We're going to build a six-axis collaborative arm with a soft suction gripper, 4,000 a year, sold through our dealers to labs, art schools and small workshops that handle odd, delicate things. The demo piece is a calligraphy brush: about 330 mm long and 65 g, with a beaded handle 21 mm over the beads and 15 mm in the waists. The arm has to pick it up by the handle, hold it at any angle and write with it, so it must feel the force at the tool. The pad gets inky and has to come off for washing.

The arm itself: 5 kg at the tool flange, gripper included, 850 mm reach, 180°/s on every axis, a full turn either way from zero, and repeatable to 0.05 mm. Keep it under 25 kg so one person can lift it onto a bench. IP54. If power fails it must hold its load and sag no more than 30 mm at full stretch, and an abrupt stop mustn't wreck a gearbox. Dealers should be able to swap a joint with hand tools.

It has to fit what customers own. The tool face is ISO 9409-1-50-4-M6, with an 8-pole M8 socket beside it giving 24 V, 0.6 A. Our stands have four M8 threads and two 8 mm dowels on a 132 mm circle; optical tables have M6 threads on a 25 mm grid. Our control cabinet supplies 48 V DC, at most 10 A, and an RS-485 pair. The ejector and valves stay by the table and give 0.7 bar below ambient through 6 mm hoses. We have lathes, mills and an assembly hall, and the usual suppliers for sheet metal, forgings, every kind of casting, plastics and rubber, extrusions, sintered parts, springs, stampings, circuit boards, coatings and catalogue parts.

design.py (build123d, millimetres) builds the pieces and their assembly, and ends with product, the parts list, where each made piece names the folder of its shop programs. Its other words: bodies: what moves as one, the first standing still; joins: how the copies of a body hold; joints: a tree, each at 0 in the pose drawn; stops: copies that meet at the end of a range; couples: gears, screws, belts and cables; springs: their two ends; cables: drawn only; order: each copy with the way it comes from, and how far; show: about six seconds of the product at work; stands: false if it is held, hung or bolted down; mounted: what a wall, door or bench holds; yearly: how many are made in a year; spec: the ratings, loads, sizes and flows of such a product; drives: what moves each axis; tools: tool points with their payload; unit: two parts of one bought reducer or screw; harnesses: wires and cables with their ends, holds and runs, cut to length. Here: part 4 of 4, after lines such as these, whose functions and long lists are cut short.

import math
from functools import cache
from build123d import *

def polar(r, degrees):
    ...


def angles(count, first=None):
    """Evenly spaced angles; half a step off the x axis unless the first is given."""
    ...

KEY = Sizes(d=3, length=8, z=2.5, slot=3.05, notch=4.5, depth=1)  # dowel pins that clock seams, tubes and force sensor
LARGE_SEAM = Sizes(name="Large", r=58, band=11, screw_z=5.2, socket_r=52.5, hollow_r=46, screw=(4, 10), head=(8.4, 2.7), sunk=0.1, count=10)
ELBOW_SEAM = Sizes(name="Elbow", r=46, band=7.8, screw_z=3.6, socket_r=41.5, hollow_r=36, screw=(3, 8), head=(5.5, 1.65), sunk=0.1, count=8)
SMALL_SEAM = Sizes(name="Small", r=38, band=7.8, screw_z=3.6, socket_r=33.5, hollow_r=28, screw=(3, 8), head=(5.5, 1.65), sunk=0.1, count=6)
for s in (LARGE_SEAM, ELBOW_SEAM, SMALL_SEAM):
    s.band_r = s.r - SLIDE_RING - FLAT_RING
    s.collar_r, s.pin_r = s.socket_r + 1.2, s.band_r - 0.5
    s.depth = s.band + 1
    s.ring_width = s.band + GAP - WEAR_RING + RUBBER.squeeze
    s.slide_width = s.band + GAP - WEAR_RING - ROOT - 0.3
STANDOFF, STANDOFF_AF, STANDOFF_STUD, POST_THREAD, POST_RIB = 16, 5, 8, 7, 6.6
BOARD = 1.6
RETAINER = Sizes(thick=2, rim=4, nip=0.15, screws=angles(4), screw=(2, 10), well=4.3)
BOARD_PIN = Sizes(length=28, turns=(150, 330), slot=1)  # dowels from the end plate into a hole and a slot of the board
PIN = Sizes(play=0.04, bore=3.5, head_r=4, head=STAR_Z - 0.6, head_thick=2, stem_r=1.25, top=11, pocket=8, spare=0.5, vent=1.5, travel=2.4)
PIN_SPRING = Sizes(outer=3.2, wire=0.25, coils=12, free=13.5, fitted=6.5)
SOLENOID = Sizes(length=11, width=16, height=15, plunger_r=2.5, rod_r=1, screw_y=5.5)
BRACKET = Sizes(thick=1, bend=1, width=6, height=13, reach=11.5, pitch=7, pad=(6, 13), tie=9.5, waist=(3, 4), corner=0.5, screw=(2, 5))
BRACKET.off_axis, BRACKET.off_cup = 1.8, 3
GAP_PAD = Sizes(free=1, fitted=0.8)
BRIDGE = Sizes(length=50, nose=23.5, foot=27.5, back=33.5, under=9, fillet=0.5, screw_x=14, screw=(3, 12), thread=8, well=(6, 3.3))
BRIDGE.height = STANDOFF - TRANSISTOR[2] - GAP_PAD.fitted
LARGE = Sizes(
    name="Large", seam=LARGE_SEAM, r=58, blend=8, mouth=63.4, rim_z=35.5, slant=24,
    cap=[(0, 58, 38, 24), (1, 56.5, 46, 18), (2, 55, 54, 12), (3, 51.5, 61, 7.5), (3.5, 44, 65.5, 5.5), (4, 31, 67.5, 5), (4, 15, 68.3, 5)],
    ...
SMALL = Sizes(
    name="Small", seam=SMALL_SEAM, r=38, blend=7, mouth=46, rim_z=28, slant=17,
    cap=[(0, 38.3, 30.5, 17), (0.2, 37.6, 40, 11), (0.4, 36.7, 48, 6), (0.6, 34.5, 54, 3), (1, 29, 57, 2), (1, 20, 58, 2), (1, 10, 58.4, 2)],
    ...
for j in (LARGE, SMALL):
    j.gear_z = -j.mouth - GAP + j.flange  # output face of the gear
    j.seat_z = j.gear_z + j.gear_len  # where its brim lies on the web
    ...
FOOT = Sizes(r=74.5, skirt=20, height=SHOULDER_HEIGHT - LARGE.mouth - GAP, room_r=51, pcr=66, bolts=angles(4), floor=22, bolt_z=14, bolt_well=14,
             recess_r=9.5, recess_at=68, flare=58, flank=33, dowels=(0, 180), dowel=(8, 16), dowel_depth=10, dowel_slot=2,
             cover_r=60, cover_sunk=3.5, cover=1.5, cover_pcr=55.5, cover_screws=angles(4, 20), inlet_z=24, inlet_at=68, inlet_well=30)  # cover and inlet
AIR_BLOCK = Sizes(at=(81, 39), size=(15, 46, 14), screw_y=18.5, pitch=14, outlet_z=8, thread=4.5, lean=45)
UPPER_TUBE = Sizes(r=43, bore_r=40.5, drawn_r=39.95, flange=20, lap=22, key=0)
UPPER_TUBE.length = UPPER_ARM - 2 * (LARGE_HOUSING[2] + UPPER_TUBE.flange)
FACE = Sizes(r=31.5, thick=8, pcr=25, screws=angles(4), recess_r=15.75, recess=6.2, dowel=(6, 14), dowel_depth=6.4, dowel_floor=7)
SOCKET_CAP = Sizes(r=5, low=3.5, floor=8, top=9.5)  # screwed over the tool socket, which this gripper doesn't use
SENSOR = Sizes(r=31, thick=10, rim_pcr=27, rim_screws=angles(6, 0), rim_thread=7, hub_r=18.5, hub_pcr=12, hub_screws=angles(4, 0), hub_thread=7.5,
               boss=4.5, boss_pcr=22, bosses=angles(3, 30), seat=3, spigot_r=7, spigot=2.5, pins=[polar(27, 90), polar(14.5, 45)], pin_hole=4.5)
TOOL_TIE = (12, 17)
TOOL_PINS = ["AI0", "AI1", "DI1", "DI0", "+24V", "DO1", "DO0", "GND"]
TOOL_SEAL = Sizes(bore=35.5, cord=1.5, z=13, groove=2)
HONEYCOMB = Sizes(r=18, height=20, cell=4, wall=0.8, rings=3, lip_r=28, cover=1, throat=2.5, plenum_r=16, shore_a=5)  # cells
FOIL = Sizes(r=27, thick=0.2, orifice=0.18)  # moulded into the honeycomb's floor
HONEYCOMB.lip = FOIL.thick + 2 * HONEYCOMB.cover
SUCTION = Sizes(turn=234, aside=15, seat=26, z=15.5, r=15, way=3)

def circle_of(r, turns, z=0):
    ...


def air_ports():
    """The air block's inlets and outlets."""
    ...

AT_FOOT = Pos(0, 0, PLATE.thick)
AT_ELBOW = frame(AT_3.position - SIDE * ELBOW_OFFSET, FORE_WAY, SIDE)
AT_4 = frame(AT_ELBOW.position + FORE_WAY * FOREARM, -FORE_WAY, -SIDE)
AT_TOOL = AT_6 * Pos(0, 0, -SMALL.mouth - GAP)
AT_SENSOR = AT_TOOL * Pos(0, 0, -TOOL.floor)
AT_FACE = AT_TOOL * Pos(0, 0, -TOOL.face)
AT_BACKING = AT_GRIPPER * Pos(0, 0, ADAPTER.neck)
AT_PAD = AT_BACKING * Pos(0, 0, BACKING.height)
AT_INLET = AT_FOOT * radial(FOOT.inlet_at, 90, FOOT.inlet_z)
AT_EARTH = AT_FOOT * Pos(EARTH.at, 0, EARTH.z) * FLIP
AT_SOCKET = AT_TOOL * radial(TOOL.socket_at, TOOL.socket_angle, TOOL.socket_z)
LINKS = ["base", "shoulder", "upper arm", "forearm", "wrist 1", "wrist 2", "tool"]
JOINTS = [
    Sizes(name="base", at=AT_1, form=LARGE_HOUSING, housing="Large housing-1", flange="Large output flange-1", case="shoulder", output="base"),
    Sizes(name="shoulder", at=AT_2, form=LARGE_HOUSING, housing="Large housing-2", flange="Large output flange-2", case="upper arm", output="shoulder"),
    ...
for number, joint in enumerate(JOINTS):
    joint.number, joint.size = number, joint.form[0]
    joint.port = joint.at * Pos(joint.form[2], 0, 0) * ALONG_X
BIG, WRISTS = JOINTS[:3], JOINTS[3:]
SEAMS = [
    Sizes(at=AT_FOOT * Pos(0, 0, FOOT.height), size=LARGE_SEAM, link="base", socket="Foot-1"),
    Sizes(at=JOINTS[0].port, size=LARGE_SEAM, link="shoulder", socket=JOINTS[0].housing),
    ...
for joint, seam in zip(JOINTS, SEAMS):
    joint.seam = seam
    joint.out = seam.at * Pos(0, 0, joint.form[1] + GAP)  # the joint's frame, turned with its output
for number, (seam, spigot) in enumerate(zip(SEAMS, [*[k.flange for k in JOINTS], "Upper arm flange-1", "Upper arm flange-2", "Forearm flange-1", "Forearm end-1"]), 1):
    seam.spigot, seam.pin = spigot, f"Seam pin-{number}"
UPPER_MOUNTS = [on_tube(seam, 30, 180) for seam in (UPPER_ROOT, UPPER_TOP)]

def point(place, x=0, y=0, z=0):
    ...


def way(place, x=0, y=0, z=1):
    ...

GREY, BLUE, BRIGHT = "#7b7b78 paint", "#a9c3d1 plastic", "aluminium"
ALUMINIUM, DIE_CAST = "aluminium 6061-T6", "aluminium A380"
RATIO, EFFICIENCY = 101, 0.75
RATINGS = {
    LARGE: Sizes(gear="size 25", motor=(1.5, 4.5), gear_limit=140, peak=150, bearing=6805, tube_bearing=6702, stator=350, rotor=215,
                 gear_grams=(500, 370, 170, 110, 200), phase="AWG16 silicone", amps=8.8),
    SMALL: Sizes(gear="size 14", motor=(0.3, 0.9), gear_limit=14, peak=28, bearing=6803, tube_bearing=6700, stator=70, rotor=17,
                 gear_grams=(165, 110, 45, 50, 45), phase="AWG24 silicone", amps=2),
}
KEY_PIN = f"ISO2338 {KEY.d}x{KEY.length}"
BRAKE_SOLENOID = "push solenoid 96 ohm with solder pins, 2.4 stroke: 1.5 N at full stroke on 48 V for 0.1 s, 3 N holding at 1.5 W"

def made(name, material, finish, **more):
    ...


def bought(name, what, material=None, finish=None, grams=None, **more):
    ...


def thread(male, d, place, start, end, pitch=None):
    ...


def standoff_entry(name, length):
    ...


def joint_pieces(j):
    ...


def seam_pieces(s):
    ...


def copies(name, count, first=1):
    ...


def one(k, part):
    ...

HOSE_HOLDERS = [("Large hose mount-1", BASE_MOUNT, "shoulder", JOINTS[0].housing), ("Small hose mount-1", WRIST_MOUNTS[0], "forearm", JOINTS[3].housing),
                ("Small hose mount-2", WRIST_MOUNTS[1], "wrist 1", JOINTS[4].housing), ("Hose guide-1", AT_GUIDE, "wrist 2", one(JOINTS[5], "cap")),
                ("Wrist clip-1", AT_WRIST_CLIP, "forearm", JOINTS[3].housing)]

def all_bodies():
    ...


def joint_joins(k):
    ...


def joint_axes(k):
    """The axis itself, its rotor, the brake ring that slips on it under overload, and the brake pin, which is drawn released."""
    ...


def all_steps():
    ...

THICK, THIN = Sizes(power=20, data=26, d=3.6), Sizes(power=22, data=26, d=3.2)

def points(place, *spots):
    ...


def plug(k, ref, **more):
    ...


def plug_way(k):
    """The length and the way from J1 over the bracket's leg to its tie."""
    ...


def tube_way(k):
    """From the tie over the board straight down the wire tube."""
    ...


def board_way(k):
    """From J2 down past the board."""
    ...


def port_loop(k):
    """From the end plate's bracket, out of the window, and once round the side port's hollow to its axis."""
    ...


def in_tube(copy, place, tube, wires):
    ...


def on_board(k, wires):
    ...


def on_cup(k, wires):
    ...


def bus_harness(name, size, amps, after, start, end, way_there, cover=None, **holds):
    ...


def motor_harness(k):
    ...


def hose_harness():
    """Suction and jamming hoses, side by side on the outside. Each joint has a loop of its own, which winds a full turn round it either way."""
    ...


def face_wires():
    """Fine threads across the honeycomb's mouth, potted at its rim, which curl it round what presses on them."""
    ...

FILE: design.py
def all_harnesses():
    base, shoulder, elbow, wrist_1, wrist_2, wrist_3 = JOINTS
    # No plug passes a wire tube: its housing goes on after threading. The joints part at the plugs of the side ports.
    tube = lambda k: plug(k, "J1", fitted_in_place=True, keyed="J1 and J2 are one bus, pin for pin")
    port = lambda k: plug(k, "J2", keyed="J1 and J2 are one bus, pin for pin")
    inlet = {"on": "Base inlet-1", "by": "lead", "at": point(AT_INLET, z=-10), "out": way(AT_INLET, z=-1), "row": [1, 0, 0], "pitch": 1.5}
    socket = {"on": "Tool socket-1", "by": "lead", "at": point(AT_SOCKET, z=-6), "out": way(AT_SOCKET, z=-1),
              "pins": {str(pin): point(AT_SOCKET, *polar(1.7, turn), -6) for pin, turn in enumerate(angles(8), 1)}}
    colours = ("white", "brown", "green", "yellow", "grey", "pink", "blue", "red")
    return [
        *[motor_harness(k) for k in JOINTS],
        hose_harness(),
        {"name": "Earth lead", "after": "Earth screw-1",
         "ends": {"i": inlet | {"at": point(AT_INLET, 4, 0, -10)},
                  "e": {"on": "Earth screw-1", "by": "ring M3", "at": point(AT_EARTH), "out": [-1, 0, 0], "row": way(AT_EARTH)}},
         "runs": [["i", 80, *points(AT_FOOT, (2, 30, 15), (15, 5, 9)), "e"]], "wires": [["PE", "i.1", "e.1", "AWG16 silicone green-yellow"]]},
        bus_harness("Base bus", THICK, 10, "Foot bolt-1", tube(base) | {"after": "@base joint"}, inlet,
                    [*plug_way(base), "board", 345, *tube_way(base),
                     *points(AT_FOOT, (8, 0, 68), (28, 10, 56), (12, 30, 48), (-20, 20, 41), (-30, -8, 35), (-15, -22, 29), (-2, -4, FOOT.inlet_z), (0, 25, FOOT.inlet_z))],
                    board=on_board(base, THICK) | {"after": "@base joint"}),
        bus_harness("Upper arm bus", THICK, 10, "Upper arm tie mount-2", port(shoulder) | {"after": "@upper arm"}, port(elbow) | {"after": "@elbow joint"},
                    [110, *board_way(shoulder), "root", 219, "top", 110, *board_way(elbow)[::-1]], "ties",
                    root=in_tube("Upper arm tie mount-1", UPPER_MOUNTS[0], UPPER_TUBE, THICK), top=in_tube("Upper arm tie mount-2", UPPER_MOUNTS[1], UPPER_TUBE, THICK)),
        # Each of these is tied into the joint whose side port it leaves, before that has its board, and is threaded up the other's wire tube as the two meet.
        *[bus_harness(name, size, amps, f"@{m.name} rotor", tube(k) | met, port(m) | {"after": f"@{m.name} board"},
                      [*plug_way(k), "board", length, *tube_way(k), *slack, "cup", 70 if m in BIG else 65, *board_way(m)[::-1]],
                      board=on_board(k, size) | met, cup=on_cup(m, size))
          for name, k, m, size, amps, length, slack in (
              ("Shoulder bus", shoulder, base, THICK, 10, 320, port_loop(base)[::-1]),
              ("Forearm bus", elbow, wrist_1, THIN, 4.1, 590, points(AT_ELBOW, (2, 0, 40), (18, 0, 12), (50, 0, 0)) + points(AT_4, (70, 0, -8), (40, 0, -5))),
              ("Wrist 1 bus", wrist_1, wrist_2, THIN, 2.8, 215, port_loop(wrist_2)[::-1]),
              ("Wrist 2 bus", wrist_2, wrist_3, THIN, 1.6, 185, port_loop(wrist_3)[::-1]))
          for met in [{"after": f"@{JOINTS[max(k.number, m.number)].name} joint"}]],
        bus_harness("Tool bus", THIN, 0.4, "Tool board-1", tube(wrist_3) | {"after": "@tool end"}, {"board": "Tool board-1", "ref": "J1"},
                    [*plug_way(wrist_3), "board", 190, *tube_way(wrist_3),
                     *points(AT_TOOL, (-4, -3, -10), (-10, -14, -11), (4, -22, -11), (20, -12, -11), (26, 4, -13), (21, 15, -15)), "tool", 6],
                    board=on_board(wrist_3, THIN) | {"after": "@tool end"},
                    tool={"tie": "Tool board-1", "at": point(AT_SENSOR, *TOOL_TIE, SENSOR.thick + SENSOR.boss + BOARD + THIN.d), "along": way(AT_SENSOR, 1, 0, 0)}),
        {"name": "Tool socket leads", "after": "Tool socket-1", "ends": {"s": socket, "t": {"board": "Tool board-1", "ref": "J2", "fitted_in_place": True}},
         "runs": [["s", 21, "t"]],
         "wires": [[net, f"s.{pin}", f"t.{pin}", f"AWG28 silicone {colour}", 0.6 if net in ("+24V", "GND") else 0.1]
                   for pin, (net, colour) in enumerate(zip(TOOL_PINS, colours), 1)]},
    ]


M5_STUD = [thread(True, 5, Pos(), 0, -4)]
STROKES = [(-5, -13, 34, 21, 5, -15, 0.7), (-1, -20, 20, 0, 1, 12, 0.4), (41, -5, -6, -12, -41, 20, 1.3), (6, 15, 2, 17, -6, -10, 0.7),
           (7, -1, -4, 3, -7, 3, 0.5), (16, -28, 42, 28, -17, 3, 1.1), (4, 5, 22, 27, -4, 0, 0.6), (0, 0, 0, 90, -27, 90, 1), (0, 0, 0, 0, 0, 0, 1)]

product = {
    "name": "Six-axis collaborative arm with a soft suction gripper",
    "yearly": 4000,
    "pieces": {
        **made("Base plate", ALUMINIUM, BRIGHT), **made("Foot", ALUMINIUM, BRIGHT), **made("Foot cover", "aluminium 5052-H32", BRIGHT),
        **made("Air block bar", ALUMINIUM, BRIGHT),
        **made("Large housing", DIE_CAST, GREY), **made("Elbow", DIE_CAST, GREY),
        **made("Wrist 1 housing", DIE_CAST, GREY), **made("Wrist 2 housing", DIE_CAST, GREY), **made("Wrist 3 housing", DIE_CAST, GREY),
        **made("Upper arm tube", "aluminium 6063-T6", BRIGHT), **made("Upper arm flange", ALUMINIUM, BRIGHT),
        **made("Forearm tube", "aluminium 6063-T6", BRIGHT), **made("Forearm flange", ALUMINIUM, BRIGHT), **made("Forearm end", ALUMINIUM, BRIGHT),
        **made("Long output flange", ALUMINIUM, BRIGHT), **made("Brake spring", "spring steel", "steel"),
        **made("Tie bracket", "stainless steel 304", "stainless steel"), **made("Heat bridge", "aluminium 6063-T6", BRIGHT),
        **made("Tool housing", ALUMINIUM, BRIGHT), **made("Tool flange", ALUMINIUM, BRIGHT), **made("Tool board", "FR4", "green plastic"),
        **made("Gripper adapter", ALUMINIUM, BRIGHT), **made("Backing plate", ALUMINIUM, BRIGHT), **made("Clamp ring", ALUMINIUM, BRIGHT),
        **made("Honeycomb", "silicone", "#8a8478 rubber", shore_a=HONEYCOMB.shore_a), **made("Rim skin", "silicone", "#e8e2d8 rubber"),
        **made("Orifice foil", "stainless spring steel 301", "stainless steel"), **made("Hose guide", "stainless steel 304", "stainless steel"),
        **joint_pieces(LARGE), **joint_pieces(SMALL), **seam_pieces(LARGE_SEAM), **seam_pieces(ELBOW_SEAM), **seam_pieces(SMALL_SEAM),
        **standoff_entry("Standoff", STANDOFF), **standoff_entry("Long cap pillar", LARGE.pillars[1][0]),
        **bought("Retainer screw", "ISO4762 M%dx%d" % RETAINER.screw), **bought("Bridge screw", "ISO4762 M%dx%d" % BRIDGE.screw),
        **bought("Bracket screw", "ISO4762 M%dx%d" % BRACKET.screw), **bought("Bracket nut", "ISO4032 M2"),
        **bought("Board pin", f"ISO2338 {KEY.d}x{BOARD_PIN.length}"),
        **bought("Power transistor", "MOSFET BSC070N10NS5SC, 100 V, 5 x 6 package cooled on both sides, 0.3 W in use", "copper", "black plastic", 0.1),
        **bought("Gap pad", f"insulating thermal gap pad {GAP_PAD.free} mm, 3 W/mK, self-adhesive, cut to size", "silicone", "#8fa3b8 rubber", 1.5),
        **bought("Solenoid", BRAKE_SOLENOID, "mild steel S235", "zinc steel", 13,
                 threads=[thread(False, 2, Pos(0, y), 0, 5) for y in (SOLENOID.screw_y, -SOLENOID.screw_y)]),
        **bought("Solenoid plunger", BRAKE_SOLENOID, "mild steel S235", "steel", 1.5),
        **bought("Encoder reader", "magnetic encoder read head 3.3 V, SPI", "PBT-GF30", "black plastic", 0.2),
        **bought("Force sensor", "six-axis force and torque sensor 3.3 V, with board header", "aluminium 7075-T6", "dark grey paint", 85,
                 threads=[thread(False, 3, p, 0, -7) for p in circle_of(SENSOR.boss_pcr, SENSOR.bosses, SENSOR.thick + SENSOR.boss)]),
        **bought("Base inlet", "M12 power panel plug, L-coded, 4 poles and earth, 63 V 16 A, with potted leads, twin on the supply poles", "brass C360", "nickel", 28,
                 threads=[thread(True, 16, Pos(), 0, -10, 1.5)]),
        **bought("Tool socket", "M8 panel socket, 8 poles, 30 V 1.5 A, with leads", "brass C360", "nickel", 6,
                 threads=[thread(True, 8, Pos(), 0, -6, 1), thread(True, 8, Pos(), SOCKET_CAP.floor, 3, 1)]),
        **bought("Socket cap", "M8 sealing screw cap", "brass C360", "nickel", 2, threads=[thread(False, 8, Pos(), SOCKET_CAP.low, SOCKET_CAP.floor, 1)]),
        **bought("Tool seal", f"ORING {TOOL_SEAL.bore}x{TOOL_SEAL.cord}"),
        **bought("Foot bolt", "ISO4762 M8x25"), **bought("Foot dowel", "ISO2338 8x16"),
        **bought("Cover screw", "ISO7380 M3x8"), **bought("Board screw", "ISO7380 M3x6"), **bought("Earth screw", "ISO4762 M3x6"),
        **bought("Cap screw", "self-sealing button head screw M3x8, with an O-ring under its head", "stainless steel 304", "stainless steel", 0.6,
                 threads=[thread(True, 3, Pos(), 0, -8)]),
        **bought("Seam pin", KEY_PIN), **bought("Tube pin", KEY_PIN), **bought("Sensor pin", KEY_PIN),
        **bought("Tool board screw", "ISO7380 M3x6"), **bought("Solenoid screw", "ISO4762 M2x5"), **bought("Sensor rim screw", "ISO4762 M3x16"),
        **bought("Sensor hub screw", "ISO4762 M4x16"), **bought("Tool dowel", "ISO2338 %dx%d" % FACE.dowel), **bought("Adapter screw", "ISO4762 M6x14"),
        **bought("Clamp screw", "ISO4762 M2.5x30"), **bought("Air block screw", "ISO4762 M4x20"),
        **bought("Air bar screw", "ISO4762 M4x25"),
        "Neck screw": seam_pieces(SMALL_SEAM)["Seam screw M3"],
        **bought("Port filter", "wire mesh filter disc 6 x 0.5", "stainless steel 304", "stainless steel", 0.1),
        **bought("Jamming fill", "polystyrene grains 0.3 mm", "PS", "white plastic", 8),  # loose grains, drawn and fitted as one ring
        **bought("Hose fitting", "push-in fitting M5 for 4 mm hose, with in-line vacuum filter", "PBT-GF30", "black plastic", 7, threads=M5_STUD),
        **bought("Fill plug", "thumb screw plug M5 with sealing face", "PBT-GF30", "black plastic", 2.5, threads=M5_STUD),
        **bought("Air block", "junction block with two angled M5 ways", ALUMINIUM, "black paint", 23,
                 threads=[thread(False, 5, place, 0, -AIR_BLOCK.thread) for places in air_ports() for place in places]),
        **bought("Supply fitting", "push-in fitting M5 for 6 mm hose", "brass C360", "nickel", 6, threads=M5_STUD),
        **bought("Hose elbow", "push-in swivel elbow M5 for 4 mm hose", "PBT-GF30", "black plastic", 3, threads=M5_STUD),
        **bought("Large hose mount", "self-adhesive four-way cable tie mount for round faces", "PA6", "#7b7b78 plastic", 0.5),
        **bought("Small hose mount", "self-adhesive four-way cable tie mount for tubes", "PA6", "#7b7b78 plastic", 0.5),
        **bought("Upper arm strap", "hook-and-loop strap 16 wide", "PA6", "#9a9791 plastic", 2, flexible=True),
        **bought("Forearm strap", "hook-and-loop strap 16 wide", "PA6", "#85827c plastic", 2, flexible=True),
        **bought("Hose tie", "cable tie 3.6 x 300", "PA6", "white plastic", 1, flexible=True),
        **bought("Hose clip", "self-adhesive clip for two 4 mm hoses", "PA6", "black plastic", 4),
        **bought("Wrist clip", "short self-adhesive clip for two 4 mm hoses", "PA6", "#b5b2aa plastic", 1),
        **bought("Upper arm tie mount", "self-adhesive cable tie mount", "PA6", "white plastic", 0.3),  # for wires that don't move
        **bought("Brush handle", "calligraphy brush", "maple", "#c98f55 plastic", 40, prop=True),
        **bought("Brush cap", "calligraphy brush", "rosewood", "#5e2622 plastic", 5, prop=True),
        **bought("Brush ferrule", "calligraphy brush", "rosewood", "#5e2622 plastic", 6, prop=True),
        **bought("Brush tuft", "calligraphy brush", "felt", "#3c3a36 rubber", 12, prop=True),
    },
    "bodies": all_bodies(),  # the brush is held by suction only, and counts as part of the tool
    "joins": [
        *[join for k in JOINTS for join in joint_joins(k)], *[[one(k, "Gap pad"), one(k, "Heat bridge"), "glue"] for k in BIG],
        *[[seam.pin, seam.spigot, "press"] for seam in SEAMS], *[[pin, seam.spigot, "press"] for seam, pin in zip(SEAMS[6:], copies("Tube pin", 4))],
        *[[pin, "Force sensor-1", "press"] for pin in copies("Sensor pin", 2)],
        *[[flange, "Upper arm tube-1", "glue"] for flange in copies("Upper arm flange", 2)],
        *[[dowel, "Base plate-1", "press"] for dowel in copies("Foot dowel", 2)], ["Tool dowel-1", "Gripper adapter-1", "press"],
        ["Rim skin-1", "Honeycomb-1", "glue"], ["Honeycomb-1", "Orifice foil-1", "overmould"], ["Hose tie-1", "Forearm tube-1", "tie"],
        *[[strap, f"{link} tube-1", "tie"] for link in ("Upper arm", "Forearm") for strap in copies(f"{link} strap", 2)],
        *[[f"Upper arm tie mount-{k}", f"Upper arm flange-{k}", "glue"] for k in (1, 2)],
        ["Hose clip-1", "Forearm tube-1", "glue"], *[[name, seat, "glue"] for name, _, _, seat in HOSE_HOLDERS],
        ["Forearm flange-1", "Forearm tube-1", "glue"], ["Forearm end-1", "Forearm tube-1", "glue"],
    ],
    # The arm can meet itself and the table; the program keeps it clear.
    "joints": [axis for k in JOINTS for axis in joint_axes(k)],
    "couples": [{"follows": f"{k.name} rotor", "drive": k.name, "ratio": RATIO if k.case == LINKS[k.number] else -RATIO,
                 "between": [one(k, "wave generator"), one(k, "circular spline")], "unit": True} for k in JOINTS],
    "drives": [{"joint": k.name, "by": [one(k, "stator"), one(k, "magnet rotor")], "rated": min(int(r.motor[0] * RATIO * EFFICIENCY), r.gear_limit),
                "peak": r.peak, "speed": 180, "brake": True} for k in JOINTS for r in [RATINGS[k.size]]],
    "stops": [{"joint": f"{k.name} brake", "at": at, "between": [one(k, "Solenoid plunger"), one(k, "Solenoid")]} for k in JOINTS for at in (0, PIN.travel)],
    "springs": [{"copy": one(k, "Brake spring"), "from": [k.case, point(k.at, -k.size.pin_r, 0, k.size.deck_z - PIN.pocket)],
                 "to": [f"{k.name} brake", point(k.at, -k.size.pin_r, 0, k.size.deck_z - PIN.pocket + PIN_SPRING.fitted)]} for k in JOINTS],
    "tools": [{"on": "Tool flange-1", "at": point(AT_FACE), "payload_kg": 5}],  # at the flange; this gripper's suction holds about 1 kg
    "harnesses": all_harnesses(),
    "order": all_steps(),
    "cables": face_wires(),
    "show": [*[{"move": dict(zip([k.name for k in JOINTS], pose)), "seconds": seconds} for *pose, seconds in STROKES],
             {"move": {f"{k.name} brake": PIN.travel for k in JOINTS}, "seconds": 0.2}],
    "stands": False,
    "mounted": ["Base plate-1"],  # by four M6 screws that belong to the table and aren't drawn
    "spec": {"grams": 21100, "volts": 48, "watts": 200, "ip": 54, "mates": [["Tool flange-1", "PCD 50"], ["Foot-1", "PCD 132"]],
             # 0.7 bar below the room's air, from an ejector and two valves that stand away from the arm; the air runs from out to in
             "flows": [{"of": "air", "bar": 0.7, "in": point(AT_BACKING * SUCTION.at, z=6),
                        "out": point(AT_PAD, z=HONEYCOMB.height - 3), "bore": FOIL.orifice}]},
}
